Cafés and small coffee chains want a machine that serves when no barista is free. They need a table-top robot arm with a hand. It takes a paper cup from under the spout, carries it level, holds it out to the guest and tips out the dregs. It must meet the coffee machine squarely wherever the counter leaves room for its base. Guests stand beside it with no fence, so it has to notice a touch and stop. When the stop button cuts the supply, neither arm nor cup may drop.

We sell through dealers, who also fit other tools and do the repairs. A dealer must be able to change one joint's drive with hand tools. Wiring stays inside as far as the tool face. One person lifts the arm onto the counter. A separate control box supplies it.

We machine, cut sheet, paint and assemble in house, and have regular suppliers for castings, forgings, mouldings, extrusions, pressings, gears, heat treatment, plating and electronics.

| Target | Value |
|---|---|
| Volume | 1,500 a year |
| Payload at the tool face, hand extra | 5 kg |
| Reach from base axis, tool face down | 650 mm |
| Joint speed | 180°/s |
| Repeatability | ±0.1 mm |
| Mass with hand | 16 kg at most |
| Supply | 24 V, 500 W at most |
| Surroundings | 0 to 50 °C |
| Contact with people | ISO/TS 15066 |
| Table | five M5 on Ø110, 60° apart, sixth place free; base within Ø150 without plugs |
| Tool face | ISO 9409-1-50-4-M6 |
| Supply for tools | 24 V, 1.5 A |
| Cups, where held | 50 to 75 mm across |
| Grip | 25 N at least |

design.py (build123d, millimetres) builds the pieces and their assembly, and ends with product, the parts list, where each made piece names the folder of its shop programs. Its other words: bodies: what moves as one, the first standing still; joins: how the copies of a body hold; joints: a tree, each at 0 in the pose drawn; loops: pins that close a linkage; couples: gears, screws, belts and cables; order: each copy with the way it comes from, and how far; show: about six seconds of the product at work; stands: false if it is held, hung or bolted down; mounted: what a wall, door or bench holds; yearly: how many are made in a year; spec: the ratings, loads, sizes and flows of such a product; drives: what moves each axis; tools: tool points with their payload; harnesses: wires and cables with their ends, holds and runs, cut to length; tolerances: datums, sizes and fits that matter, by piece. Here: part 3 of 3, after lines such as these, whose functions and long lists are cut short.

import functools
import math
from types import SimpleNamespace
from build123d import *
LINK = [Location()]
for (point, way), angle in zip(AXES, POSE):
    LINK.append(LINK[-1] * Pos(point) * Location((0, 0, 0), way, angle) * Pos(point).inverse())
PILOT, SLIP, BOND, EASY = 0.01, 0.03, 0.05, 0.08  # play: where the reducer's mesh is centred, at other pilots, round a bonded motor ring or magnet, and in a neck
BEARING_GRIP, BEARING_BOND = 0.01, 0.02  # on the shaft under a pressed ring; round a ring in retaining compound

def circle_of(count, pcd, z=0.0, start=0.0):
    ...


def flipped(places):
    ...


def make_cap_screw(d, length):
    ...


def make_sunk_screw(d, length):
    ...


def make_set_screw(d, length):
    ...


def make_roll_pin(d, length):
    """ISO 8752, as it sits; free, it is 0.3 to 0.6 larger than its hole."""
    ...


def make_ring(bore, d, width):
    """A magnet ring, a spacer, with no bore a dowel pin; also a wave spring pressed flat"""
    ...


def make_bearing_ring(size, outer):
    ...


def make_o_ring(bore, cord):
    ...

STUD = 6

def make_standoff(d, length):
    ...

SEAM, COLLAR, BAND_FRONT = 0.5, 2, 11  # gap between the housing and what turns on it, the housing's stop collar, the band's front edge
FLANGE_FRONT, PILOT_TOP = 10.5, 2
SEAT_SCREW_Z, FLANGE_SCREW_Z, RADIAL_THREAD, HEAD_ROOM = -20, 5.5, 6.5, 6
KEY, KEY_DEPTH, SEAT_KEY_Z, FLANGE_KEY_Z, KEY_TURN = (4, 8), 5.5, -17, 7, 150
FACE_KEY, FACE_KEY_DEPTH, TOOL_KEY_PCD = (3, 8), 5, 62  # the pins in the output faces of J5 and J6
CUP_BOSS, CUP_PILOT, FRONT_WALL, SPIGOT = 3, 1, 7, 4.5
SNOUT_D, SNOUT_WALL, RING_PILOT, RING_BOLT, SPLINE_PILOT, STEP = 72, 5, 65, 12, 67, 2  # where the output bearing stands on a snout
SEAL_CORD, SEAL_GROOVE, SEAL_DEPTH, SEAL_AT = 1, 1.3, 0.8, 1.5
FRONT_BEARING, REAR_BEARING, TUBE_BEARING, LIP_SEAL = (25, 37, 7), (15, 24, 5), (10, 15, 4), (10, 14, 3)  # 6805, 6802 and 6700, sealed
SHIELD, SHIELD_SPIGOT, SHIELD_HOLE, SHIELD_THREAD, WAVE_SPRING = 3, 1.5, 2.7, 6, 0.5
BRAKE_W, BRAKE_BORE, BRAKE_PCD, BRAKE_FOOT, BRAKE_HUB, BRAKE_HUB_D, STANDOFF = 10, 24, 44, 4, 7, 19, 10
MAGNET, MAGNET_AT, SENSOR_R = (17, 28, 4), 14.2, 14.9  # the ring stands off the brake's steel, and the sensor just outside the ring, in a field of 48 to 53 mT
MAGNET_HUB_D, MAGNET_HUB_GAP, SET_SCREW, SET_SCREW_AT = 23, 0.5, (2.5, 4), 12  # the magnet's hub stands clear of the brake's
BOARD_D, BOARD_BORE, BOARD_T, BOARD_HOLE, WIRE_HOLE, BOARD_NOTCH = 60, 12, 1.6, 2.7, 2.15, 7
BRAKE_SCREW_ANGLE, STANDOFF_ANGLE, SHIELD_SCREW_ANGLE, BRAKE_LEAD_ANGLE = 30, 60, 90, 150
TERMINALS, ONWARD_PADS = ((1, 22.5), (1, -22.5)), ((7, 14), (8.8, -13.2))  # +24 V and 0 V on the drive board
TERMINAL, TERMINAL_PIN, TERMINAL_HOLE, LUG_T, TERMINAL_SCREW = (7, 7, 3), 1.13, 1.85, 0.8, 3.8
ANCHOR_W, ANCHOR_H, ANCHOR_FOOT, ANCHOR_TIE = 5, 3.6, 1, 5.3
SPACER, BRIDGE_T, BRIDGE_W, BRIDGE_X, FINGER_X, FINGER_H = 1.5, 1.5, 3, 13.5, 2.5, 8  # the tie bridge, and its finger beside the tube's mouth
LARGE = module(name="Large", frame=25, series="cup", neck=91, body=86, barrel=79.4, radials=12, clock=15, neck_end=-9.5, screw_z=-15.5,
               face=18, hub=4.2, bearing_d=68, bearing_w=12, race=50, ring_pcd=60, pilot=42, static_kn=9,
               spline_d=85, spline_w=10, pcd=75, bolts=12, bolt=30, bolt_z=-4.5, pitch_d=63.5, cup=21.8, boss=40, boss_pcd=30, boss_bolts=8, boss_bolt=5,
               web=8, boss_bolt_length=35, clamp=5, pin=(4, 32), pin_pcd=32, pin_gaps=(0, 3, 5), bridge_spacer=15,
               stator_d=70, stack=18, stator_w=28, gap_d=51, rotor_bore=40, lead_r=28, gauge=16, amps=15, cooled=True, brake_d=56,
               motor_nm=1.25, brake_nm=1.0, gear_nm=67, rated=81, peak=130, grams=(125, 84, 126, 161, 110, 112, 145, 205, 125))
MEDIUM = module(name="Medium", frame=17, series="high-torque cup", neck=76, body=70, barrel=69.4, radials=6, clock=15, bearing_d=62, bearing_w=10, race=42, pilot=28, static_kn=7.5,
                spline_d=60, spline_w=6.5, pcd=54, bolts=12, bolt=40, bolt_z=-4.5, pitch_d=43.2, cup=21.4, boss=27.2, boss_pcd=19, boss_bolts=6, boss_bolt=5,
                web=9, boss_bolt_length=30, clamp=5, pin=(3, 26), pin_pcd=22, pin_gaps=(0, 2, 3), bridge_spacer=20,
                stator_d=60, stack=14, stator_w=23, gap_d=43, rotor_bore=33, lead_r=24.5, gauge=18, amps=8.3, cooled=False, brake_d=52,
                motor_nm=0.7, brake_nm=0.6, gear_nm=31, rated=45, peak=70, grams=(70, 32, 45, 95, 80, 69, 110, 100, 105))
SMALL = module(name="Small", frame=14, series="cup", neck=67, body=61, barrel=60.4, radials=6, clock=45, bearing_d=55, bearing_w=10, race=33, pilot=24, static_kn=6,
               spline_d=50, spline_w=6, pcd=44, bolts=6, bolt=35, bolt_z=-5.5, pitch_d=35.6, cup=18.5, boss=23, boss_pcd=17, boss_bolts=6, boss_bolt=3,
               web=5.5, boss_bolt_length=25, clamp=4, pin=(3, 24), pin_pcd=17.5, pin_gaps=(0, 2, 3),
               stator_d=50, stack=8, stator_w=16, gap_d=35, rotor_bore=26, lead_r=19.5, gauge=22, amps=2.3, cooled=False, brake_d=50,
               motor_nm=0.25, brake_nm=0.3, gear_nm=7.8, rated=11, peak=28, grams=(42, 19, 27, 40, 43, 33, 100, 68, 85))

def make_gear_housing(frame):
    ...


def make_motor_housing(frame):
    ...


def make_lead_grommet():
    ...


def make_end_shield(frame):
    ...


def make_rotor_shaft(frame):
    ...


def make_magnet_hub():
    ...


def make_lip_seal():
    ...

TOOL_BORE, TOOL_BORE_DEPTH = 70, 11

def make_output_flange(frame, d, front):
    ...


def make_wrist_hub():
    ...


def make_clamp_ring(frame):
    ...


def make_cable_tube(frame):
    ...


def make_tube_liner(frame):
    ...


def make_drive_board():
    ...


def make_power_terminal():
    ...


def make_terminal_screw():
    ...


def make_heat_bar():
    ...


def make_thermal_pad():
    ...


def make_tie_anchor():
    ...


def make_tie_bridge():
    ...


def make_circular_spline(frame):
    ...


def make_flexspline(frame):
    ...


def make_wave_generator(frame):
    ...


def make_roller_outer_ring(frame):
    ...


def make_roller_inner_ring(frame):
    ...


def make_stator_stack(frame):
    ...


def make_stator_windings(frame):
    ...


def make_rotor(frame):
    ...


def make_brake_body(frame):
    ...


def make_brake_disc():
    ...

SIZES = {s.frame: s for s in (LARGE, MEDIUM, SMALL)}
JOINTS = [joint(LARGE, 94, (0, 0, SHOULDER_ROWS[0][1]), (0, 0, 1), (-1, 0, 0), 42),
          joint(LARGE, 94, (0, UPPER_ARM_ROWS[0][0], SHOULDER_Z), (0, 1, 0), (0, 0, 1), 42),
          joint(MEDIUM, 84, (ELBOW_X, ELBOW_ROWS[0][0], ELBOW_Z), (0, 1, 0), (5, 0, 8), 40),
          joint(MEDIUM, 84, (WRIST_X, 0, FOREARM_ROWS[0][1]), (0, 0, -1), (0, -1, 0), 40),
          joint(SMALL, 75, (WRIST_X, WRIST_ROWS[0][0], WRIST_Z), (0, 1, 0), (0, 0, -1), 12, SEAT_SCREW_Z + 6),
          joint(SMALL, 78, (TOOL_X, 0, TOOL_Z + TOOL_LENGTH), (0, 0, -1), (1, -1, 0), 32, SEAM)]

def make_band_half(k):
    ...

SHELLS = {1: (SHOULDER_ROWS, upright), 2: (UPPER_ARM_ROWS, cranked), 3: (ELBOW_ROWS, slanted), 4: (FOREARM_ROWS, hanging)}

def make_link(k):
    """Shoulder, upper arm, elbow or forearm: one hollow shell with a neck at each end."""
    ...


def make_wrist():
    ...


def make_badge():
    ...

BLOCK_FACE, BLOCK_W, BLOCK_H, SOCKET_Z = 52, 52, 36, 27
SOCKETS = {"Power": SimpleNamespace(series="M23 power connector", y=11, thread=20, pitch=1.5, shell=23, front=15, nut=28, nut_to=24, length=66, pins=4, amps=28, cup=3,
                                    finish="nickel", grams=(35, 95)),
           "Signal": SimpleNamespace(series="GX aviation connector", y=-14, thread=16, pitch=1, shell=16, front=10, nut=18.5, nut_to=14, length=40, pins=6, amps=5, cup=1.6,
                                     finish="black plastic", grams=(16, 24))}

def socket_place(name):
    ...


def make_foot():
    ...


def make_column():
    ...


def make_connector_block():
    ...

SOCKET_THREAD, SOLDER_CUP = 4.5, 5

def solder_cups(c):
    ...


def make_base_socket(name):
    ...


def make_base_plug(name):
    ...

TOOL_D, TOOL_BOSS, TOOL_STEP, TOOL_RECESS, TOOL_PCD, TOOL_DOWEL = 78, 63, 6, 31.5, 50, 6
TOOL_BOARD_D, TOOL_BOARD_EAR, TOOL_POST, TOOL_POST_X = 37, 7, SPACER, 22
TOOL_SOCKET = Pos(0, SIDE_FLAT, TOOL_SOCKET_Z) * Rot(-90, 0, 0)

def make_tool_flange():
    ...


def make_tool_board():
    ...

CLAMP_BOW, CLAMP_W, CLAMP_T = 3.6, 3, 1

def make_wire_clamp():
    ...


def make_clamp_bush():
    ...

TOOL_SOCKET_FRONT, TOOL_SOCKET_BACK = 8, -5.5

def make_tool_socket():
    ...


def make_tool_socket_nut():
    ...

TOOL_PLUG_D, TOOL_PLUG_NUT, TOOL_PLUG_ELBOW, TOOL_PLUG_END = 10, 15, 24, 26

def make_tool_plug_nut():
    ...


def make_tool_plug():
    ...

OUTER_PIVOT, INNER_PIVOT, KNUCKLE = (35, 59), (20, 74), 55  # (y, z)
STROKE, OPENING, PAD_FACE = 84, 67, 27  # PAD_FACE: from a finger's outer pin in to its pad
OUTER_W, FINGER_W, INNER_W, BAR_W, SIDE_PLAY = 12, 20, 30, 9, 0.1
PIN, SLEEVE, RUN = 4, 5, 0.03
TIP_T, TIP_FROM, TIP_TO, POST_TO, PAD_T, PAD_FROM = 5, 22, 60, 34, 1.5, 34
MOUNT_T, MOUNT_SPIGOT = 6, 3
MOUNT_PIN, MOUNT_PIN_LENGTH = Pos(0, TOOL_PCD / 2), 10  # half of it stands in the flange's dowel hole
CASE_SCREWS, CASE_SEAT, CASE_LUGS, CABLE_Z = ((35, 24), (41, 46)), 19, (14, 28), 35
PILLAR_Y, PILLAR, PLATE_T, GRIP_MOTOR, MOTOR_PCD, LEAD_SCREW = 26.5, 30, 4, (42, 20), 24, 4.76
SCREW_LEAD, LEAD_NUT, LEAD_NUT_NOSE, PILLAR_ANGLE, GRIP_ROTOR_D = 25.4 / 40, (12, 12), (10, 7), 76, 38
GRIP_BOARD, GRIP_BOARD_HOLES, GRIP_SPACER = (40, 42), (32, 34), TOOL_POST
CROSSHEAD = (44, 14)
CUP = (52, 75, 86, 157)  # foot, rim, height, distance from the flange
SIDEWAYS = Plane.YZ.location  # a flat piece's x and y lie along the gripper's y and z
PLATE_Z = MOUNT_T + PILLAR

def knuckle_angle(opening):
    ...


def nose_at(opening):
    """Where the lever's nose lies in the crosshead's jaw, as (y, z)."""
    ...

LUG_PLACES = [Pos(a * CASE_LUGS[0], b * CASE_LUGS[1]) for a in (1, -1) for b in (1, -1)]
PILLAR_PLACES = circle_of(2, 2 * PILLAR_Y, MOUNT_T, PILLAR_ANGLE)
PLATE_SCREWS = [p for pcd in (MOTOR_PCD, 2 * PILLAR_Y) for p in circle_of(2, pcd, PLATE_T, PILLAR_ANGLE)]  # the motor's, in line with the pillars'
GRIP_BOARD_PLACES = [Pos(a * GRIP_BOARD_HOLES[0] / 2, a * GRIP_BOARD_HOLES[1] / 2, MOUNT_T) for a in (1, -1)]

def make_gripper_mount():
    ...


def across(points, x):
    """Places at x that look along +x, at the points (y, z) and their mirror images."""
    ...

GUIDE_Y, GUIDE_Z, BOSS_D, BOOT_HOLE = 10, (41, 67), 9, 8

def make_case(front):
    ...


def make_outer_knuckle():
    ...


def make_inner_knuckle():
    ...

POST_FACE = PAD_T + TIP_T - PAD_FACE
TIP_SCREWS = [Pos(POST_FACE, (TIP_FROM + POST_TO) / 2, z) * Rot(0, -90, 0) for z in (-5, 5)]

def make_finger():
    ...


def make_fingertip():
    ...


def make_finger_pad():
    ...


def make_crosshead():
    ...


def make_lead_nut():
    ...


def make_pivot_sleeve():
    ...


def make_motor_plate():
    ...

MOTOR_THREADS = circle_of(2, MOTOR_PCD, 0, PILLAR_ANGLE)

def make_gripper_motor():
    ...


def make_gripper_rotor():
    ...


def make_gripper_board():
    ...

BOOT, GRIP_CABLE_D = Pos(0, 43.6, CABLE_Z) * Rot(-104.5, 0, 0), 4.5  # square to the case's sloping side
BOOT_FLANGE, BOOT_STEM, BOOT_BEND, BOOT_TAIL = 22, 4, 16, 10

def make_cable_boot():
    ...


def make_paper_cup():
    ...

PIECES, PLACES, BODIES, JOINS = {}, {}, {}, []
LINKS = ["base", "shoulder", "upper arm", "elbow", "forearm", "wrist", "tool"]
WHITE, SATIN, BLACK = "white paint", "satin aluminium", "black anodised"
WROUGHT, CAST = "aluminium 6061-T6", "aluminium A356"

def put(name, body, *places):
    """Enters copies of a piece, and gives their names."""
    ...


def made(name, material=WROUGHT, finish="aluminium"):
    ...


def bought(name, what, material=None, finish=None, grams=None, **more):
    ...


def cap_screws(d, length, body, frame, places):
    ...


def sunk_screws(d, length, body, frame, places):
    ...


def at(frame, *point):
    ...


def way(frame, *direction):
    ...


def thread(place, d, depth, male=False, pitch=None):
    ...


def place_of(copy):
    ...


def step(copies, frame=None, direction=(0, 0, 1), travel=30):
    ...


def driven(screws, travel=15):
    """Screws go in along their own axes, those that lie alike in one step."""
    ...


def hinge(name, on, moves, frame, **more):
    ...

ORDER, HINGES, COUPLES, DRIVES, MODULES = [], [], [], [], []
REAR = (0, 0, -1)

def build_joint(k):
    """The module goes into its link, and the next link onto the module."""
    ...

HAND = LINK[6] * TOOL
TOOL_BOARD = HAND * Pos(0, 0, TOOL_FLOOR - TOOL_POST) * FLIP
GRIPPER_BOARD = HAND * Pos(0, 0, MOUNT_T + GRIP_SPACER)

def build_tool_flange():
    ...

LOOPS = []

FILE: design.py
def build_gripper():
    plate_top, angle, nose = HAND * Pos(0, 0, PLATE_Z + PLATE_T), knuckle_angle(OPENING), nose_at(OPENING)
    unit = "brushless outer-rotor torque motor 42 x 20, 24 V, 0.15 N m, peak 0.4, with Hall encoder, thrust bearing, and self-locking lead screw Acme 3/16-40 with its nut"
    motor = put(bought("Gripper motor", unit, "steel", "blackened steel", 85, threads=[thread(p, 3, 5) for p in MOTOR_THREADS]), "tool", HAND * Pos(0, 0, PLATE_Z))
    rotor = put(bought("Gripper motor rotor", unit, "steel", "bright steel", 42), "lead screw", HAND * Pos(0, 0, PLATE_Z))
    crosshead = put(made("Crosshead", "brass C360", "brass"), "crosshead", HAND * SIDEWAYS * Pos(0, nose.Y))
    nut = put(bought("Lead nut", unit, "bronze", "bronze", 14, threads=[thread(Location(), *LEAD_NUT_NOSE, True, 1)]), "crosshead", HAND * Pos(0, 0, nose.Y + CROSSHEAD[1] / 2))
    mount = put(made("Gripper mount", finish=BLACK), "tool", HAND)
    dowel = put(bought("Mount pin", f"ISO2338 {TOOL_DOWEL}x{MOUNT_PIN_LENGTH}"), "tool", HAND * MOUNT_PIN * Pos(0, 0, -MOUNT_PIN_LENGTH / 2))
    JOINS.append([*dowel, *mount, "press"])
    pillar = bought("Motor pillar", "brass hexagon pillar M3, 30 long, stud 6, tapped 7 deep", "brass", "brass", 6,
                    threads=[thread(Location(), 3, STUD, True), thread(Pos(0, 0, PILLAR), 3, STUD + 1)])
    back, front = (put(made(f"Gripper {name} case", CAST, WHITE), "tool", HAND * Rot(0, 0, turn)) for name, turn in (("back", 0), ("front", 180)))
    boot = put(bought("Cable boot", f"angled rubber strain relief grommet for {GRIP_CABLE_D} mm cable, {BOOT_HOLE} mm hole", "rubber", "black rubber", 3), "tool", HAND * BOOT)
    JOINS.extend([*boot, *half, "clamp"] for half in (back, front))
    pin = lambda length: bought(f"Pin {PIN}x{length}", f"ISO2338 {PIN}x{length}")
    HINGES.extend([{"name": "grip", "type": "slide", "on": "tool", "moves": "crosshead", "at": at(HAND, 0, 0, nose.Y), "axis": way(HAND, 0, 0, 1),
                    "range": [round(nose_at(opening).Y - nose.Y, 2) for opening in (0, STROKE)]}, hinge("lead screw", "tool", "lead screw", plate_top)])
    COUPLES.append({"follows": "lead screw", "drive": "grip", "ratio": -360 / SCREW_LEAD, "between": rotor + nut, "unit": True})
    # At friction 0.1 the screw gives 3,000 N for each N m: 0.09 N m puts 265 N on the crosshead and 30 N on the pads.
    # Its lead angle of 2.6 degrees locks down to friction 0.045, so the grip stays when the supply is cut.
    DRIVES.append({"joint": "grip", "by": motor + rotor, "rated": 400, "peak": 500, "speed": 20})
    pivots, sleeves, plug = [], [], "M8 cable plug, 12 pins, moulded, angled, with its coupling nut"
    for side, turn in (("left", 0), ("right", 180)):
        flat = HAND * Rot(0, 0, turn) * SIDEWAYS
        outer, inner = (flat * Pos(*pivot) * Rot(0, 0, -angle) for pivot in (OUTER_PIVOT, INNER_PIVOT))
        finger = outer * Pos(0, KNUCKLE) * Rot(0, 0, angle)
        tip = finger * Pos(POST_FACE, TIP_FROM) * Rot(0, -90, 0)
        names = [f"{side} {name}" for name in ("outer knuckle", "inner knuckle", "finger")]
        bar, fork = put(made("Outer knuckle", finish=SATIN), names[0], outer), put(made("Inner knuckle", finish=BLACK), names[1], inner)
        block, plate = put(made("Finger", finish=BLACK), names[2], finger), put(made("Fingertip", finish=BLACK), names[2], tip)
        pad = put(made("Finger pad", "rubber NBR", "black rubber"), names[2], tip * Pos(0, PAD_FROM - TIP_FROM, TIP_T))
        pins = put(pin(FINGER_W), names[2], finger * Pos(0, 0, -FINGER_W / 2)), put(pin(INNER_W), names[1], inner * Pos(0, KNUCKLE, -INNER_W / 2))
        pivots += put(pin(24), "tool", outer * Pos(0, 0, -12))
        sleeves += put(made("Pivot sleeve", "stainless steel 303", "stainless steel"), "tool", inner)
        JOINS.extend([[*pad, *plate, "glue"], [*pins[0], *block, "press"], [*pins[1], *fork, "press"]])
        HINGES.extend([hinge(names[0], "tool", names[0], outer), hinge(names[1], "tool", names[1], inner), hinge(names[2], names[0], names[2], finger)])
        LOOPS.extend([{"between": names[1:], "at": at(inner, 0, KNUCKLE, 0), "axis": way(flat, 0, 0, 1)},
                      {"between": ["crosshead", names[0]], "type": "slot", "at": at(flat, nose.X, nose.Y, 0), "axis": way(flat, 0, 0, 1), "along": way(flat, 1, 0, 0)}])
        ORDER.append({"group": names[2], "steps": [
            step(block), step(plate, tip), *driven(sunk_screws(3, 10, names[2], finger, [p * Pos(0, 0, TIP_T) for p in TIP_SCREWS])), step(pad, tip),
            step(fork, inner, (0, -1, 0), 20), step(pins[1], flat, travel=35), step(bar, outer, (0, -1, 0)), step(pins[0], flat)]})
    ORDER.extend([
        {"group": "gripper drive", "steps": [
            step(put(made("Motor plate", "stainless steel 304", "stainless steel"), "tool", HAND * Pos(0, 0, PLATE_Z))), step(motor + rotor, HAND, REAR, 45),
            *driven(sunk_screws(3, 8, "tool", HAND * Pos(0, 0, PLATE_Z), PLATE_SCREWS[:2])), step(crosshead, HAND, travel=35), step(nut, HAND)]},
        {"group": "gripper", "steps": [
            step(mount), step(dowel, HAND, REAR), step(put("Board spacer", "tool", *(HAND * p for p in GRIP_BOARD_PLACES)), HAND),
            *driven(put(pillar, "tool", *(HAND * p for p in PILLAR_PLACES))), step(put(made("Gripper board", "FR4", "green"), "tool", GRIPPER_BOARD), HAND, travel=40),
            *driven(cap_screws(2.5, 8, "tool", HAND * Pos(0, 0, GRIP_SPACER + BOARD_T), GRIP_BOARD_PLACES)), step(["@gripper drive"], HAND),
            *driven(sunk_screws(3, 8, "tool", HAND * Pos(0, 0, PLATE_Z), PLATE_SCREWS[2:])), step(back, HAND, (1, 0, 0), 45),
            *driven(sunk_screws(3, 12, "tool", HAND, flipped(LUG_PLACES[:2]))), step(pivots + sleeves, HAND, (-1, 0, 0), 45),
            step(["@left finger"], HAND, (-1, 0, 0), 50), step(["@right finger"], HAND, (-1, 0, 0), 50),
            step(boot, HAND, (-1, 0, 0)), step(front, HAND, (-1, 0, 0), 45), *driven(sunk_screws(3, 12, "tool", HAND, flipped(LUG_PLACES[2:]))),
            *driven(cap_screws(3, 25, "tool", place_of(front[0]), across(CASE_SCREWS, CASE_SEAT)) + cap_screws(3, 40, "tool", place_of(front[0]), across([INNER_PIVOT], CASE_SEAT)), 50)]},
        step(["@gripper"], HAND), *driven(cap_screws(6, 20, "tool", HAND, circle_of(2, TOOL_BOSS, MOUNT_T)), 25),
        *driven(put(bought("Tool plug", plug, "TPU", "black plastic", 5), "tool", HAND * TOOL_SOCKET)
                + put(bought("Tool plug nut", plug, "brass", "nickel", 3, threads=[thread(Pos(0, 0, 8), 8, 5.5, pitch=1)]), "tool", HAND * TOOL_SOCKET))])


ORDER.append(step(put(made("Column", finish=WHITE), "base", LINK[0])))
for number in range(6):
    build_joint(number)
build_tool_flange()
build_gripper()

for plug, size in SOCKETS.items():
    ORDER.extend(driven(put(bought(f"{plug} plug", f"{size.series}, {size.shell} mm cable plug, {size.pins} pins", "zinc", size.finish, size.grams[1],
                                   threads=[thread(Pos(0, 0, size.front), size.shell, size.front - 3, pitch=1)]), "base", socket_place(plug))))
CUP_PLACE = HAND * Pos(CUP[2] / 2 - 1, 0, CUP[3]) * Rot(0, -90, 0)
ORDER.append(step(put(bought("Paper cup", "paper cup 200 ml", "card", "white paper", 6, prop=True), "cup", CUP_PLACE), CUP_PLACE, travel=70))
# The pads alone hold the cup, by friction; the slide is the way a hand lifts it out
HINGES.append({"name": "cup", "type": "slide", "on": "tool", "moves": "cup", "at": at(CUP_PLACE, 0, 0, 0), "axis": way(CUP_PLACE, 0, 0, 1), "range": [0, 70], "loose": True})

# ---------------------------------------------------------------- wiring
# +24 V, 8 A as a rule and 20.8 A at most, comes from the control box (left out), which takes the braking energy, and cuts it on a short or by its stop button:
#   Power socket (M23, two pins of 28 A a pole), then from drive board to drive board in three PTFE wires a pole, soldered where they leave and in a 1.5 mm2 ring lug where they arrive.
# RUN, 24 V, 0.02 A, comes through the stop button and the Signal socket. Without it each drive board's Q8 drops the brake and its gate supply stops,
#   whatever the firmware does or the motors feed back.
# On each drive board fuse F1, 1 A, feeds the brake, +12 V (gates) and +3.3 V (logic); a cell feeds the turn counter U9 to U11 for months. The other boards make their own +3.3 V.
# Tool 24 V, 1.8 A: fuse F2 of J6's drive board, the tool board, whose U4 and Q3 limit it to 2 A, the Tool socket and the gripper's cable to the gripper board; two contacts a pole all the way.
# Motors J1 to J6: the bridge of their own drive board, three leads to its pads J5. Brakes: its switches Q7 and Q8, two leads to its plug J6; once lifted, they are held on half their current.
# Encoders: the chip U5 of each drive board, beside the magnet ring. Gripper's motor and Hall encoder: gripper board, plug J2.
# Two twisted RS-485 pairs run from the Signal socket through the drive boards: the arm's ends on the tool board, the tool's on the gripper board.
# Only a module's own pigtail moves: fine single wires, screened by the steel tube and held on the axis at both its mouths. A full turn twists them
#   2,500 degrees a metre at J1, 2,600 at J4 and, in thinner wire, 3,400 at J6. The pigtail is plugged to the link's harness, which lies still in a braid.
HARNESSES = []
BUS = (("ARM_A", "yellow"), ("ARM_B", "green"), ("TOOL_A", "white"), ("TOOL_B", "grey"))
TOOL_PINS = (("TOOL_24V", "brown"), ("TOOL_24V", "blue"), ("GND", "white"), ("GND", "green"), ("TOOL_A", "pink"), ("TOOL_B", "yellow"),
             ("OUT0", "black"), ("OUT1", "grey"), ("IN0", "red"), ("IN1", "violet"), ("AIN0", "orange"), ("AIN1", "green"))
MOTOR_PINS = (("MOTOR_U", "yellow"), ("MOTOR_V", "red"), ("MOTOR_W", "black"), ("GND", "blue"), ("+3V3", "orange"), ("HALL_U", "white"), ("HALL_V", "green"), ("HALL_W", "grey"))
FEEDS = (20.8, 14, 10, 7, 5, 3.5)  # most lasting amps to each drive board
BASE_TRUNK_R, TRUNK_R, PIGTAIL_R = 3.2, 2.6, 2.1  # of the tied bundles
LINK_PLUG, POLE_WIRES = "Micro-Fit 2x6", 3  # +24 V on its first pins, then 0 V, the two pairs and RUN
SIGNALS = (*BUS, ("RUN", "orange"))
PIGTAILS = {  # in the zero pose: the free length after the last tie, points on its way, the plug's mouth, the way it looks, and its row
    1: (52, [(-2, 5, 200), (-11, 17, 199), (-22, 14, 197)], (-24, -4, 196), (0, -1, 0), (1, 0, 0)),
    2: (28, [(0, 104, 274)], (0, 101, 298), (0, 0, 1), (1, 0, 0)),
    3: (28, [(58, 97, 546)], (75, 97, 529), (1, 0, -1), (1, 0, 1)),
    4: (28, [(131, -6, 350)], (131, -28, 341), (0, -2, -1), (1, 0, 0)),
    5: (42, [(106, 38, 195), (102, 39, 205), (108, 40, 219)], (128, 41, 222), (1, 0, 0), (0, 0, 1))}
LINK_WAYS = {  # from there through each link: the free length with the service loop that lets the next module be wired outside, and points on its way
    1: (150, [(-15, -32, 194), (8, -34, 192), (24, -20, 198), (16, -12, 210), (4, -34, 216), (0, -46, 232)]),
    2: (270, [(0, 98, 345), (0, 60, 378), (0, 0, 385), (0, -28, 430), (0, -35, 470)]),
    3: (215, [(105, 100, 495), (135, 95, 452), (140, 65, 450), (131, 48, 484)]),
    4: (195, [(131, -52, 320), (148, -62, 300), (131, -66, 284), (112, -66, 272), (131, -70, 258), (131, -73, 244)]),
    5: (135, [(158, 41, 218), (164, 40, 198), (177, 32, 196), (178, 28, 215), (183, 24, 233)])}

# In the long upper arm the harness is bonded to the wall, within reach of J3's neck: the spot, its way there, and the loop that follows.
WALL_HOLDS = {2: ((0, -39.5, 490), (0.2, -0.25, 1), 170, [(14, -44, 512), (32, -24, 512), (26, -4, 488), (2, -4, 480), (-6, -26, 508), (14, -52, 535)])}


def lead(frame, *points):
    return [at(frame, *point) for point in points]


def lug(k, pole):
    board = place_of(MODULES[k].board)
    return {"on": MODULES[k].terminals[pole], "by": "ring M3", "at": at(board, *TERMINALS[pole], BOARD_T + TERMINAL[2]), "out": way(board, -1, 1.2 * pole - 0.6, 0), "row": way(board, 0, 0, 1)}


def anchored(anchor, radius):
    place = place_of(anchor)
    return {"tie": anchor, "at": at(place, ANCHOR_TIE, 0, ANCHOR_H + radius), "along": way(place, 1, 0, 0)}


def bridged(bridge, direction):
    place = place_of(bridge)
    return {"tie": bridge, "at": at(place, 0, 0, FINGER_H - 3.2), "along": way(place, 0, 0, direction)}


def arriving(k):
    """Ends, tie and tails of the wires that feed a drive board."""
    board, wired = place_of(MODULES[k].board), {"after": MODULES[k].terminal_screws[0]}
    ends = {"plus": lug(k, 0) | wired, "minus": lug(k, 1) | wired, "bus": {"board": MODULES[k].board, "ref": "J3"} | wired}
    length, points = (24, [(-11, 7, 8)]) if k else (46, [(-9, 4, 14), (-15, 8, 22), (-22, 11, 15)])  # the base's thicker wires take a loop
    runs = [["anchor", length, *(at(board, x, side * y, z) for x, y, z in points), end] for end, side in (("plus", 1), ("minus", -1))]
    runs.append(["anchor", 28, *lead(board, (-8, 4, 13)), "bus"])
    return ends, {"anchor": anchored(MODULES[k].anchor, TRUNK_R if k else BASE_TRUNK_R) | wired}, runs


def leaving(k):
    """The same for the pigtail that goes on from it into the cable tube; at J6 the plug carries the tool's supply too."""
    name = MODULES[k].board
    board = place_of(name)
    ends, runs = {"from bus": {"board": name, "ref": "J4"}}, [["from bus", 20, *lead(board, (-1, -6, 14)), "mouth"]]
    for end, ref, (x, y) in zip(("from plus", "from minus"), ("J7", "J8"), ONWARD_PADS if k < 5 else ()):
        ends[end] = {"board": name, "ref": ref, "out": way(board, 0, 0, 1)}
        runs.append([end, 28, *lead(board, (x / 2, y / 2, 14)), "mouth"])
    return ends, {"mouth": bridged(MODULES[k].bridges[0], -1)}, runs


def through_tube(k, hold, slack=1):
    """From the tie at the tube's mouth to a hold on the joint's output."""
    length = math.dist(bridged(MODULES[k].bridges[0], -1)["at"], hold["at"]) + slack
    return {}, {"output": hold}, [["mouth", round(length), *lead(MODULES[k].frame, (0, 0, MODULES[k].size.board_z + 5), (0, 0, MODULES[k].size.web)), "output"]]


def harness(name, after, *pieces, **words):
    ends, holds, runs = {}, {}, []
    for more_ends, more_holds, more_runs in pieces:
        ends, holds, runs = ends | more_ends, holds | more_holds, runs + more_runs
    HARNESSES.append({"name": name, **({"after": after} if after else {}), "ends": ends, "holds": holds, "runs": runs, **words})


def bus(start, first=1):
    return [{"kind": "2x0.08 PTFE twisted pair robot cable", "d": 1.5, "from": start, "to": "bus",
             "cores": [[net, str(first + n), str(n + 1), colour, 0.05] for n, (net, colour) in enumerate(BUS) if n // 2 == pair]} for pair in (0, 1)]


def pole_pins(end, count):
    return [[f"{end}.{pole * count + n + 1}" for n in range(count)] for pole in (0, 1)]


def feed(k, pins, ends=("plus.1", "minus.1"), wire="AWG22 PTFE flex"):
    """The wires of each pole, from its pins to one lug or pad."""
    return [[net, pin, end, f"{wire} {colour}", round(FEEDS[k] / len(pole), 1)] for net, colour, pole, end in zip(("+24V", "GND"), ("red", "blue"), pins, ends) for pin in pole]


def wire_module(k):
    m, s, board = MODULES[k].frame, MODULES[k].size, MODULES[k].board
    root = m * Pos(s.lead_r, 0, s.winding_z - s.stator_w)
    ends = {"motor": {"on": MODULES[k].windings, "by": "lead", "at": at(root, 0, 0, 0), "out": way(m, *REAR),
                      "pins": {str(pin): at(root * p, 0, 0, 0) for pin, p in enumerate(circle_of(3, 2.4, 0, -120), 1)}},
            "pads": {"board": board, "ref": "J5", "out": way(m, 0, 0, 1)}}
    harness(f"J{k + 1} motor leads", f"@J{k + 1} board", (ends, {}, [["motor", 29, "pads"]]),
            wires=[[f"PHASE_{net[-1]}", f"motor.{pin}", f"pads.{pin}", f"AWG{s.gauge} PTFE {colour}", s.amps] for pin, (net, colour) in enumerate(MOTOR_PINS[:3], 1)])
    side = m * Rot(0, 0, BRAKE_LEAD_ANGLE) * Pos(0, 0, s.board_z)
    ends = {"coil": {"on": MODULES[k].brake, "by": "lead", "at": at(side, 24, 0, STANDOFF), "out": way(side, 1, 0, -1.5), "row": way(side, 0, 1, 0), "pitch": 1},
            "plug": {"board": board, "ref": "J6"}}
    harness(f"J{k + 1} brake leads", f"@J{k + 1} board", (ends, {}, [["coil", 38, *lead(side, (28, 0, -1), (28, -1, -9), (25, -6, -14)), "plug"]]),
            wires=[["AUX_24V", "coil.1", "plug.1", "AWG28 PTFE red", 0.25], ["BRAKE", "coil.2", "plug.2", "AWG28 PTFE black", 0.25]])


def wire_base():
    ends, runs = {}, []
    for end, name in (("power", "Power"), ("from bus", "Signal")):
        socket, c = socket_place(name), SOCKETS[name]
        cups = {str(pin): at(socket * p, 0, 0, 0) for pin, p in enumerate(solder_cups(c), 1)}
        ends[end] = {"on": f"{name} socket-1", "by": "solder", "at": at(socket, 0, 0, -SOCKET_THREAD - SOLDER_CUP), "out": [1, 0, 0], "pins": cups, "after": f"{name} socket-1"}
        series = "M23" if name == "Power" else "M17"
        outside = {"plug": {"on": f"{name} socket-1", "drawn": f"{name} plug-1", "by": f"{series} {c.pins}", "at": at(socket, 0, 0, c.length), "out": [-1, 0, 0]},
                   "box": {"by": "open", "at": at(socket, c.thread / 4 + 1 - SOCKET_Z, 0, c.length + 88), "out": [1, 0, 0.4]}}
        cores = [("+24V", "red"), ("+24V", "brown"), ("GND", "blue"), ("GND", "black")] if name == "Power" else [*BUS, ("RUN", "orange"), ("GND", "black")]
        harness(f"{name} cable", None, (outside, {}, [["plug", 95, "box"]]),
                cables=[{"kind": "4x2.5 cable" if name == "Power" else "6x0.25 screened cable", "d": 10 if name == "Power" else 7, "from": "plug", "to": "box",
                         "cores": [[net, str(pin), str(pin), colour, FEEDS[0] / 2 if name == "Power" else 0.05] for pin, (net, colour) in enumerate(cores, 1)]}])
    runs = [["power", 36, "join"], ["from bus", 38, "join"], ["join", 75, [15, 0, SOCKET_Z - 8], [32, 0, SOCKET_Z + 4], "anchor"]]
    harness("Base", "@connector block", (ends, {"join": {"at": [-10, 0, SOCKET_Z - 5], "along": [1, 0, 0]}}, runs), arriving(0), cables=bus("from bus"),
            wires=[*feed(0, pole_pins("power", 2), wire="AWG18 silicone"),  # two pins a pole, joined in a 2.5 mm2 lug
                   ["RUN", "from bus.5", "bus.5", "AWG28 PTFE flex orange", 0.02], ["GND", "from bus.6", "minus.1", "AWG26 flex black", 0.05]])


def wire_link(k):
    """The pigtail of the joint before a link, and the link's own harness. Either module comes off with the other left in place."""
    (tail, tail_points, mouth, out, row), (length, points), near = PIGTAILS[k], LINK_WAYS[k], MODULES[k - 1]
    pigtail, name, first = f"J{k} pigtail", LINKS[k].capitalize(), 2 * POLE_WIRES + 1
    plug = {"by": LINK_PLUG, "body": LINKS[k], "at": at(LINK[k], *mouth), "row": way(LINK[k], *row)}
    ends = {"plug": plug | {"out": way(LINK[k], *-Vector(out)), "mates": f"{name}.plug", "fitted_in_place": True}}
    hold = bridged(near.bridges[1], 1) if k < 5 else anchored(near.web_anchor, PIGTAIL_R)
    span = through_tube(k - 1, hold | {"after": hold["tie"]}, 1 if k < 5 else 13)
    harness(pigtail, near.liner, leaving(k - 1), span, (ends, {}, [["output", tail, *lead(LINK[k], *tail_points), "plug"]]),
            wires=[*feed(k, pole_pins("plug", POLE_WIRES), ("from plus.1", "from minus.1")),
                   *([net, f"from bus.{n + 1}", f"plug.{first + n}", f"AWG28 PTFE flex {colour}", 0.05] for n, (net, colour) in enumerate(SIGNALS))])
    ends = {"plug": plug | {"out": way(LINK[k], *out), "mates": f"{pigtail}.plug"}}
    holds, via = {}, ["plug", length, *lead(LINK[k], *points)]
    if k in WALL_HOLDS:
        spot, along, loop, loop_points = WALL_HOLDS[k]
        holds["wall"] = {"by": "glue", "on": f"{name} shell-1", "at": at(LINK[k], *spot), "along": way(LINK[k], *along)}
        via += ["wall", loop, *lead(LINK[k], *loop_points)]
    harness(name, f"{name} shell-1", (ends, holds, [{"via": [*via, "anchor"], "cover": "braid"}]), arriving(k), cables=bus("plug", first),
            wires=[*feed(k, pole_pins("plug", POLE_WIRES)), ["RUN", f"plug.{first + len(BUS)}", "bus.5", "AWG28 PTFE flex orange", 0.02]])


def wire_tool():
    """The service loop lies in the flange, which is plugged in before it is screwed on."""
    bush = place_of("Clamp bush-1")
    span = through_tube(5, {"by": "Clamp bush-1", "after": "@wire clamp", "at": at(bush, 0, 0, CLAMP_T / 2), "along": way(bush, 0, 0, 1)})
    ends = {"tool": {"board": "Tool board-1", "ref": "J1", "fitted_in_place": True}}
    loop = lead(TOOL_BOARD, (-7, 1, 6), (-14, 9, 7), (-6, 18, 8), (8, 17, 8), (14, 7, 7), (7, 0, 5))
    wires = [[net, f"from bus.{pin}", f"tool.{pin}", f"AWG26 PTFE flex {colour}", 0.9] for net, colour, pins in (("TOOL_FEED>+24V", "red", (6, 7)), ("GND", "blue", (8, 9))) for pin in pins]
    wires += [[net, f"from bus.{pin}", f"tool.{pin}", f"AWG28 PTFE flex {colour}", 0.05] for pin, (net, colour) in enumerate(BUS, 1)]
    harness("J6 pigtail", MODULES[5].liner, leaving(5), span, (ends, {}, [["output", 85, *loop, "tool"]]), wires=wires)
    socket = HAND * TOOL_SOCKET
    ends = {"board": {"board": "Tool board-1", "ref": "J2", "fitted_in_place": True},
            "socket": {"on": "Tool socket-1", "by": "lead", "at": at(socket, 0, 0, TOOL_SOCKET_BACK), "out": way(socket, *REAR),
                       "pins": {str(pin): at(socket * p, 0, 0, 0) for pin, p in enumerate(circle_of(12, 4.4, TOOL_SOCKET_BACK), 1)}}}
    harness("Tool socket's leads", "Tool board-1", (ends, {}, [["socket", 25, "board"]]),
            wires=[[net, f"socket.{pin}", f"board.{pin}", f"AWG28 PTFE {colour}", 0.9 if pin < 5 else 0.05] for pin, (net, colour) in enumerate(TOOL_PINS, 1)])


def wire_gripper():
    socket, boot = HAND * TOOL_SOCKET, HAND * BOOT
    ends = {"motor": {"on": "Gripper motor-1", "by": "lead", "at": at(HAND, 9, -19, 28), "out": way(HAND, 0.2, -1, 0), "row": way(HAND, 0, 0, 1), "pitch": 0.9},
            "board": {"board": "Gripper board-1", "ref": "J2"}}
    harness("Gripper motor's leads", "@gripper drive", (ends, {}, [{"via": ["motor", 27, *lead(HAND, (9, -24, 24), (8, -22, 16)), "board"], "cover": "sleeve"}]),
            wires=[[net, f"motor.{pin}", f"board.{pin}", f"AWG26 PTFE {colour}", 1.2 if pin < 4 else 0.02] for pin, (net, colour) in enumerate(MOTOR_PINS, 1)])
    cores = [(net.replace("TOOL_24V", "+24V"), colour, 0.75 if pin < 5 else 0.05) for pin, (net, colour) in enumerate(TOOL_PINS[:6], 1)]
    ends = {"plug": {"on": "Tool socket-1", "drawn": "Tool plug-1", "by": "M8 12", "at": at(socket, -TOOL_PLUG_END, 0, TOOL_PLUG_ELBOW), "out": way(socket, -1, 0, 0), "after": "Tool plug-1"},
            "jacket": {"by": "strip", "body": "tool", "at": at(boot, 0, 0, -6), "along": way(boot, *REAR)}, "board": {"board": "Gripper board-1", "ref": "J1"}}
    holds = {"boot": {"by": "Cable boot-1", "at": at(boot, -BOOT_BEND - BOOT_TAIL / 2, 0, BOOT_STEM + BOOT_BEND), "along": way(boot, 1, 0, 0)}}
    runs = [["plug", 140, *lead(HAND, (-60, 68, -16), (-82, 66, 9), (-60, 64, 33)), "boot", 40, at(boot, -0.3 * BOOT_BEND, 0, BOOT_STEM + 0.7 * BOOT_BEND), "jacket"],
            ["jacket", 37, *lead(HAND, (-7, 31, 30), (-8, 24, 20)), "board"]]
    harness("Gripper cable", "Cable boot-1", (ends, holds, runs),
            cables=[{"kind": "6x0.14 cable", "d": GRIP_CABLE_D, "from": "plug", "to": "jacket",
                     "cores": [[net, str(pin), str(pin), colour, amps] for pin, (net, colour, amps) in enumerate(cores, 1)]}],
            wires=[[net, f"jacket.{pin}", f"board.{pin}", f"0.14 mm2 {colour}", amps] for pin, (net, colour, amps) in enumerate(cores, 1)])


wire_base()
for number in range(6):
    wire_module(number)
for number in LINK_WAYS:
    wire_link(number)
wire_tool()
wire_gripper()


# ---------------------------------------------------------------- close sizes
RUN_OUT, CAM_RUN_OUT = 0.025, 0.015  # of a module's seats to their register, and of the cam's seat to the front journal


def fit(d, z, size, position=None, frame=Location()):
    return {"at": at(frame * Rot(0, 0, 7), d / 2, 0, z), "size": size, **({"position": position} if position else {})}


def centred(face, register, *seats):
    """A piece that seats on a face (diameter, z) and a register, and the seats that run true to them."""
    return {"datums": [fit(*face, None)["at"], register["at"]], "features": [register, *seats]}


def shell_tolerances(near, far):
    """A link's two bores set the distance and the angle between its axes."""
    socket = fit(near.size.body, FLANGE_SCREW_Z - 3, "H7", frame=near.place)
    return {"datums": [at(near.place, near.size.body / 2 - 1, 0, FLANGE_FRONT), socket["at"]], "features": [socket, fit(far.size.body, far.rear, "H7", 0.1, far.place)]}


def module_tolerances(s):
    """The reducer wants its ring, its cup and its cam on one axis."""
    if s.face:
        ring = (s.spline_d - 2, s.spline_z - STEP), fit(SPLINE_PILOT, s.spline_z, "H6"), fit(RING_PILOT, s.face - s.bearing_w + 1, "H6", RUN_OUT)
        spigot = (s.spline_d - 2, s.motor_z + STEP), fit(SPLINE_PILOT, s.motor_z + 0.6, "H6")
    else:
        ring = (s.spline_d - 1, s.spline_z), fit(s.spline_d, s.motor_z, "H6"), fit(s.bearing_d, -s.bearing_w / 2, "H6", RUN_OUT)
        spigot = (s.spline_d - 2, s.motor_z), fit(s.spline_d - PILOT, s.motor_z - SPIGOT + 0.8, "h6")
    return {f"{s.name} gear housing": centred(*ring),
            f"{s.name} motor housing": centred(*spigot, fit(FRONT_BEARING[1] + BEARING_BOND, s.motor_z - 4, "H6", RUN_OUT), fit(s.stator_d, s.shield_z + 1, "H7", RUN_OUT)),
            f"{s.name} end shield": centred((s.barrel - 1, s.shield_z), fit(s.stator_d - PILOT, s.shield_z + 0.6, "h6"), fit(REAR_BEARING[1] + PILOT, s.rear_bearing_z + 2, "H7", RUN_OUT)),
            f"{s.name} rotor shaft": centred((27, s.winding_z), fit(FRONT_BEARING[0] + BEARING_GRIP, s.winding_z + 3, [-0.008, 0.006]),
                                             fit(REAR_BEARING[0] - PILOT, s.rear_bearing_z + 2, "js6", RUN_OUT), fit(TUBE_BEARING[1], s.cam_z - 1, "H6", CAM_RUN_OUT))}


if __name__ == "__main__":
    assembly = Compound(children=[
        *[place * make_foot() for place in PLACES["Foot"]],  # Foot
        *[place * make_column() for place in PLACES["Column"]],  # Column
        *[place * make_connector_block() for place in PLACES["Connector block"]],  # Connector block
        *[place * make_base_socket("Power") for place in PLACES["Power socket"]],  # Power socket
        *[place * make_base_socket("Signal") for place in PLACES["Signal socket"]],  # Signal socket
        *[place * make_circular_spline(LARGE.frame) for place in PLACES["Large circular spline"]],  # Large circular spline
        *[place * make_flexspline(LARGE.frame) for place in PLACES["Large flexspline"]],  # Large flexspline
        *[place * make_wave_generator(LARGE.frame) for place in PLACES["Large wave generator"]],  # Large wave generator
        *[place * make_stator_stack(LARGE.frame) for place in PLACES["Large stator stack"]],  # Large stator stack
        *[place * make_stator_windings(LARGE.frame) for place in PLACES["Large stator windings"]],  # Large stator windings
        *[place * make_rotor(LARGE.frame) for place in PLACES["Large motor rotor"]],  # Large motor rotor
        *[place * make_roller_outer_ring(LARGE.frame) for place in PLACES["Large roller bearing outer ring"]],  # Large roller bearing outer ring
        *[place * make_roller_inner_ring(LARGE.frame) for place in PLACES["Large roller bearing inner ring"]],  # Large roller bearing inner ring
        *[place * make_brake_body(LARGE.frame) for place in PLACES["Large brake body"]],  # Large brake body
        *[place * make_brake_disc() for place in PLACES["Large brake disc"]],  # Large brake disc
        *[place * make_bearing_ring(FRONT_BEARING, False) for place in PLACES["Front bearing inner ring"]],  # Front bearing inner ring
        *[place * make_bearing_ring(FRONT_BEARING, True) for place in PLACES["Front bearing outer ring"]],  # Front bearing outer ring
        *[place * make_bearing_ring(REAR_BEARING, False) for place in PLACES["Rear bearing inner ring"]],  # Rear bearing inner ring
        *[place * make_bearing_ring(REAR_BEARING, True) for place in PLACES["Rear bearing outer ring"]],  # Rear bearing outer ring
        *[place * make_gear_housing(LARGE.frame) for place in PLACES["Large gear housing"]],  # Large gear housing
        *[place * make_motor_housing(LARGE.frame) for place in PLACES["Large motor housing"]],  # Large motor housing
        *[place * make_end_shield(LARGE.frame) for place in PLACES["Large end shield"]],  # Large end shield
        *[place * make_rotor_shaft(LARGE.frame) for place in PLACES["Large rotor shaft"]],  # Large rotor shaft
        *[place * make_output_flange(LARGE.frame, LARGE.body, FLANGE_FRONT) for place in PLACES["Large output flange"]],  # Large output flange
        *[place * make_clamp_ring(LARGE.frame) for place in PLACES["Large clamp ring"]],  # Large clamp ring
        *[place * make_cable_tube(LARGE.frame) for place in PLACES["Large cable tube"]],  # Large cable tube
        *[place * make_tube_liner(LARGE.frame) for place in PLACES["Large tube liner"]],  # Large tube liner
        *[place * make_lip_seal() for place in PLACES["Lip seal"]],  # Lip seal
        *[place * make_bearing_ring(TUBE_BEARING, False) for place in PLACES["Tube bearing inner ring"]],  # Tube bearing inner ring
        *[place * make_bearing_ring(TUBE_BEARING, True) for place in PLACES["Tube bearing outer ring"]],  # Tube bearing outer ring
        *[place * make_magnet_hub() for place in PLACES["Magnet hub"]],  # Magnet hub
        *[place * make_set_screw(*SET_SCREW) for place in PLACES["Set screw M2.5x4, thread lock"]],  # Set screw M2.5x4, thread lock
        *[place * make_roll_pin(*LARGE.pin) for place in PLACES["Roll pin 4x32"]],  # Roll pin 4x32
        *[place * make_roll_pin(*MEDIUM.pin) for place in PLACES["Roll pin 3x26"]],  # Roll pin 3x26
        *[place * make_roll_pin(*SMALL.pin) for place in PLACES["Roll pin 3x24"]],  # Roll pin 3x24
        *[place * make_ring(0, *KEY) for place in PLACES["Dowel 4x8"]],  # Dowel 4x8
        *[place * make_ring(0, *FACE_KEY) for place in PLACES["Dowel 3x8"]],  # Dowel 3x8
        *[place * make_lead_grommet() for place in PLACES["Lead grommet"]],  # Lead grommet
        *[place * make_o_ring(LARGE.seal_bore, SEAL_CORD) for place in PLACES["Large O-ring"]],  # Large O-ring
        *[place * make_ring(20.5, 23.6, WAVE_SPRING) for place in PLACES["Wave spring"]],  # Wave spring
        *[place * make_ring(*MAGNET) for place in PLACES["Encoder magnet ring"]],  # Encoder magnet ring
        *[place * make_standoff(2.5, STANDOFF) for place in PLACES["Board standoff"]],  # Board standoff
        *[place * make_drive_board() for place in PLACES["Drive board"]],  # Drive board
        *[place * make_power_terminal() for place in PLACES["Power terminal"]],  # Power terminal
        *[place * make_terminal_screw() for place in PLACES["Terminal screw"]],  # Terminal screw
        *[place * make_tie_anchor() for place in PLACES["Tie anchor"]],  # Tie anchor
        *[place * make_tie_bridge() for place in PLACES["Tie bridge"]],  # Tie bridge
        *[place * make_ring(BOARD_HOLE, 5, LARGE.bridge_spacer) for place in PLACES["Large bridge spacer"]],  # Large bridge spacer
        *[place * make_ring(BOARD_HOLE, 5, MEDIUM.bridge_spacer) for place in PLACES["Medium bridge spacer"]],  # Medium bridge spacer
        *[place * make_heat_bar() for place in PLACES["Heat bar"]],  # Heat bar
        *[place * make_thermal_pad() for place in PLACES["Thermal pad"]],  # Thermal pad
        *[place * make_link(1) for place in PLACES["Shoulder shell"]],  # Shoulder shell
        *[place * make_band_half(0) for place in PLACES["Large band half"]],  # Large band half
        *[place * make_link(2) for place in PLACES["Upper arm shell"]],  # Upper arm shell
        *[place * make_circular_spline(MEDIUM.frame) for place in PLACES["Medium circular spline"]],  # Medium circular spline
        *[place * make_flexspline(MEDIUM.frame) for place in PLACES["Medium flexspline"]],  # Medium flexspline
        *[place * make_wave_generator(MEDIUM.frame) for place in PLACES["Medium wave generator"]],  # Medium wave generator
        *[place * make_stator_stack(MEDIUM.frame) for place in PLACES["Medium stator stack"]],  # Medium stator stack
        *[place * make_stator_windings(MEDIUM.frame) for place in PLACES["Medium stator windings"]],  # Medium stator windings
        *[place * make_rotor(MEDIUM.frame) for place in PLACES["Medium motor rotor"]],  # Medium motor rotor
        *[place * make_roller_outer_ring(MEDIUM.frame) for place in PLACES["Medium roller bearing outer ring"]],  # Medium roller bearing outer ring
        *[place * make_roller_inner_ring(MEDIUM.frame) for place in PLACES["Medium roller bearing inner ring"]],  # Medium roller bearing inner ring
        *[place * make_brake_body(MEDIUM.frame) for place in PLACES["Medium brake body"]],  # Medium brake body
        *[place * make_brake_disc() for place in PLACES["Medium brake disc"]],  # Medium brake disc
        *[place * make_gear_housing(MEDIUM.frame) for place in PLACES["Medium gear housing"]],  # Medium gear housing
        *[place * make_motor_housing(MEDIUM.frame) for place in PLACES["Medium motor housing"]],  # Medium motor housing
        *[place * make_end_shield(MEDIUM.frame) for place in PLACES["Medium end shield"]],  # Medium end shield
        *[place * make_rotor_shaft(MEDIUM.frame) for place in PLACES["Medium rotor shaft"]],  # Medium rotor shaft
        *[place * make_output_flange(MEDIUM.frame, MEDIUM.body, FLANGE_FRONT) for place in PLACES["Medium output flange"]],  # Medium output flange
        *[place * make_clamp_ring(MEDIUM.frame) for place in PLACES["Medium clamp ring"]],  # Medium clamp ring
        *[place * make_cable_tube(MEDIUM.frame) for place in PLACES["Medium cable tube"]],  # Medium cable tube
        *[place * make_tube_liner(MEDIUM.frame) for place in PLACES["Medium tube liner"]],  # Medium tube liner
        *[place * make_o_ring(MEDIUM.seal_bore, SEAL_CORD) for place in PLACES["Medium O-ring"]],  # Medium O-ring
        *[place * make_link(3) for place in PLACES["Elbow shell"]],  # Elbow shell
        *[place * make_band_half(2) for place in PLACES["Medium band half"]],  # Medium band half
        *[place * make_link(4) for place in PLACES["Forearm shell"]],  # Forearm shell
        *[place * make_circular_spline(SMALL.frame) for place in PLACES["Small circular spline"]],  # Small circular spline
        *[place * make_flexspline(SMALL.frame) for place in PLACES["Small flexspline"]],  # Small flexspline
        *[place * make_wave_generator(SMALL.frame) for place in PLACES["Small wave generator"]],  # Small wave generator
        *[place * make_stator_stack(SMALL.frame) for place in PLACES["Small stator stack"]],  # Small stator stack
        *[place * make_stator_windings(SMALL.frame) for place in PLACES["Small stator windings"]],  # Small stator windings
        *[place * make_rotor(SMALL.frame) for place in PLACES["Small motor rotor"]],  # Small motor rotor
        *[place * make_roller_outer_ring(SMALL.frame) for place in PLACES["Small roller bearing outer ring"]],  # Small roller bearing outer ring
        *[place * make_roller_inner_ring(SMALL.frame) for place in PLACES["Small roller bearing inner ring"]],  # Small roller bearing inner ring
        *[place * make_brake_body(SMALL.frame) for place in PLACES["Small brake body"]],  # Small brake body
        *[place * make_brake_disc() for place in PLACES["Small brake disc"]],  # Small brake disc
        *[place * make_gear_housing(SMALL.frame) for place in PLACES["Small gear housing"]],  # Small gear housing
        *[place * make_motor_housing(SMALL.frame) for place in PLACES["Small motor housing"]],  # Small motor housing
        *[place * make_end_shield(SMALL.frame) for place in PLACES["Small end shield"]],  # Small end shield
        *[place * make_rotor_shaft(SMALL.frame) for place in PLACES["Small rotor shaft"]],  # Small rotor shaft
        *[place * make_wrist_hub() for place in PLACES["Wrist hub"]],  # Wrist hub
        *[place * make_clamp_ring(SMALL.frame) for place in PLACES["Small clamp ring"]],  # Small clamp ring
        *[place * make_cable_tube(SMALL.frame) for place in PLACES["Small cable tube"]],  # Small cable tube
        *[place * make_tube_liner(SMALL.frame) for place in PLACES["Small tube liner"]],  # Small tube liner
        *[place * make_o_ring(SMALL.seal_bore, SEAL_CORD) for place in PLACES["Small O-ring"]],  # Small O-ring
        *[place * make_band_half(4) for place in PLACES["Narrow band half"]],  # Narrow band half
        *[place * make_wrist() for place in PLACES["Wrist shell"]],  # Wrist shell
        *[place * make_output_flange(SMALL.frame, TOOL_BORE, SEAM + TOOL_BORE_DEPTH) for place in PLACES["Small output flange"]],  # Small output flange
        *[place * make_band_half(5) for place in PLACES["Wrist band half"]],  # Wrist band half
        *[place * make_wire_clamp() for place in PLACES["Wire clamp"]],  # Wire clamp
        *[place * make_clamp_bush() for place in PLACES["Clamp bush"]],  # Clamp bush
        *[place * make_tool_flange() for place in PLACES["Tool flange"]],  # Tool flange
        *[place * make_tool_socket() for place in PLACES["Tool socket"]],  # Tool socket
        *[place * make_tool_socket_nut() for place in PLACES["Tool socket nut"]],  # Tool socket nut
        *[place * make_ring(BOARD_HOLE, 5, TOOL_POST) for place in PLACES["Board spacer"]],  # Board spacer
        *[place * make_tool_board() for place in PLACES["Tool board"]],  # Tool board
        *[place * make_badge() for place in PLACES["Badge"]],  # Badge
        *[place * make_gripper_motor() for place in PLACES["Gripper motor"]],  # Gripper motor
        *[place * make_gripper_rotor() for place in PLACES["Gripper motor rotor"]],  # Gripper motor rotor
        *[place * make_lead_nut() for place in PLACES["Lead nut"]],  # Lead nut
        *[place * make_crosshead() for place in PLACES["Crosshead"]],  # Crosshead
        *[place * make_case(False) for place in PLACES["Gripper back case"]],  # Gripper back case
        *[place * make_case(True) for place in PLACES["Gripper front case"]],  # Gripper front case
        *[place * make_outer_knuckle() for place in PLACES["Outer knuckle"]],  # Outer knuckle
        *[place * make_inner_knuckle() for place in PLACES["Inner knuckle"]],  # Inner knuckle
        *[place * make_finger() for place in PLACES["Finger"]],  # Finger
        *[place * make_fingertip() for place in PLACES["Fingertip"]],  # Fingertip
        *[place * make_finger_pad() for place in PLACES["Finger pad"]],  # Finger pad
        *[place * make_ring(0, 4, 20) for place in PLACES["Pin 4x20"]],  # Pin 4x20
        *[place * make_ring(0, 4, 30) for place in PLACES["Pin 4x30"]],  # Pin 4x30
        *[place * make_ring(0, 4, 24) for place in PLACES["Pin 4x24"]],  # Pin 4x24
        *[place * make_pivot_sleeve() for place in PLACES["Pivot sleeve"]],  # Pivot sleeve
        *[place * make_motor_plate() for place in PLACES["Motor plate"]],  # Motor plate
        *[place * make_gripper_mount() for place in PLACES["Gripper mount"]],  # Gripper mount
        *[place * make_ring(0, TOOL_DOWEL, MOUNT_PIN_LENGTH) for place in PLACES["Mount pin"]],  # Mount pin
        *[place * make_standoff(3, PILLAR) for place in PLACES["Motor pillar"]],  # Motor pillar
        *[place * make_gripper_board() for place in PLACES["Gripper board"]],  # Gripper board
        *[place * make_cable_boot() for place in PLACES["Cable boot"]],  # Cable boot
        *[place * make_tool_plug() for place in PLACES["Tool plug"]],  # Tool plug
        *[place * make_tool_plug_nut() for place in PLACES["Tool plug nut"]],  # Tool plug nut
        *[place * make_base_plug("Power") for place in PLACES["Power plug"]],  # Power plug
        *[place * make_base_plug("Signal") for place in PLACES["Signal plug"]],  # Signal plug
        *[place * make_paper_cup() for place in PLACES["Paper cup"]],  # Paper cup
        *[place * make_sunk_screw(4, 16) for place in PLACES["Countersunk screw M4x16, thread lock"]],  # Countersunk screw M4x16, thread lock
        *[place * make_cap_screw(2.5, 8) for place in PLACES["Cap screw M2.5x8, thread lock"]],  # Cap screw M2.5x8, thread lock
        *[place * make_cap_screw(2.5, 20) for place in PLACES["Cap screw M2.5x20, thread lock"]],  # Cap screw M2.5x20, thread lock
        *[place * make_cap_screw(2.5, 25) for place in PLACES["Cap screw M2.5x25, thread lock"]],  # Cap screw M2.5x25, thread lock
        *[place * make_cap_screw(2.5, 6) for place in PLACES["Cap screw M2.5x6, thread lock"]],  # Cap screw M2.5x6, thread lock
        *[place * make_cap_screw(3, 12) for place in PLACES["Cap screw M3x12, thread lock"]],  # Cap screw M3x12, thread lock
        *[place * make_cap_screw(3, 30) for place in PLACES["Cap screw M3x30, thread lock"]],  # Cap screw M3x30, thread lock
        *[place * make_cap_screw(5, 35) for place in PLACES["Cap screw M5x35, thread lock"]],  # Cap screw M5x35, thread lock
        *[place * make_cap_screw(5, 30) for place in PLACES["Cap screw M5x30, thread lock"]],  # Cap screw M5x30, thread lock
        *[place * make_sunk_screw(3, 8) for place in PLACES["Countersunk screw M3x8, thread lock"]],  # Countersunk screw M3x8, thread lock
        *[place * make_cap_screw(1.6, 6) for place in PLACES["Cap screw M1.6x6, thread lock"]],  # Cap screw M1.6x6, thread lock
        *[place * make_cap_screw(3, 40) for place in PLACES["Cap screw M3x40, thread lock"]],  # Cap screw M3x40, thread lock
        *[place * make_cap_screw(3, 35) for place in PLACES["Cap screw M3x35, thread lock"]],  # Cap screw M3x35, thread lock
        *[place * make_cap_screw(3, 25) for place in PLACES["Cap screw M3x25, thread lock"]],  # Cap screw M3x25, thread lock

        *[place * make_cap_screw(3, 10) for place in PLACES["Cap screw M3x10, thread lock"]],  # Cap screw M3x10, thread lock
        *[place * make_cap_screw(2.5, 4) for place in PLACES["Cap screw M2.5x4, thread lock"]],  # Cap screw M2.5x4, thread lock
        *[place * make_sunk_screw(3, 10) for place in PLACES["Countersunk screw M3x10, thread lock"]],  # Countersunk screw M3x10, thread lock
        *[place * make_sunk_screw(3, 12) for place in PLACES["Countersunk screw M3x12, thread lock"]],  # Countersunk screw M3x12, thread lock
        *[place * make_cap_screw(6, 20) for place in PLACES["Cap screw M6x20, thread lock"]],  # Cap screw M6x20, thread lock
    ])

product = {
    "name": "XArm 6 collaborative robot arm with two-finger gripper",
    "yearly": 1500,
    "pieces": PIECES, "bodies": BODIES, "joins": JOINS, "joints": HINGES, "loops": LOOPS, "couples": COUPLES, "drives": DRIVES, "order": ORDER,
    "harnesses": HARNESSES,
    "tolerances": {"Tool flange": {"features": [fit(TOOL_RECESS, -TOOL_STEP / 2, "H7"), {"at": [0, TOOL_PCD / 2, -TOOL_STEP / 2], "size": "H7"}]},
                   **{f"{LINKS[k].capitalize()} shell": shell_tolerances(*JOINTS[k - 1:k + 1]) for k in SHELLS},
                   **{name: words for s in SIZES.values() for name, words in module_tolerances(s).items()}},
    # The 5 kg are rated at the flange's face, and fall as their centre moves out: at the pads, 3 kg take J5's rated torque.
    "tools": [{"on": "Tool flange-1", "at": at(HAND, 0, 0, 0), "payload_kg": 5}],
    "stands": False, "mounted": ["Foot-1"],  # the table and its five M5 screws are left out
    "show": [{"move": {"J2": -22, "J3": 6, "J4": 17, "J5": 16}, "seconds": 1.2},
             {"move": {"J1": -190, "J2": -14, "J3": -25, "J5": 39}, "seconds": 2},
             {"move": {"J2": 32, "J3": -48, "J5": 16}, "seconds": 1.2},
             {"move": {"grip": 2.5}, "seconds": 0.5}, {"move": {"grip": 0}, "seconds": 0.5},
             {"move": {"J1": -90, "J2": 0, "J3": -50, "J5": 50, "J6": 150}, "seconds": 1.5},
             {"move": {"J1": 0, "J2": 0, "J3": 0, "J4": 0, "J5": 0, "J6": 0}, "seconds": 1.6}],
    "spec": {"grams": 13000, "volts": 24, "watts": 500, "celsius": [0, 50], "mates": [["Tool flange-1", "PCD 50"], ["Foot-1", "PCD 110"]]},
}
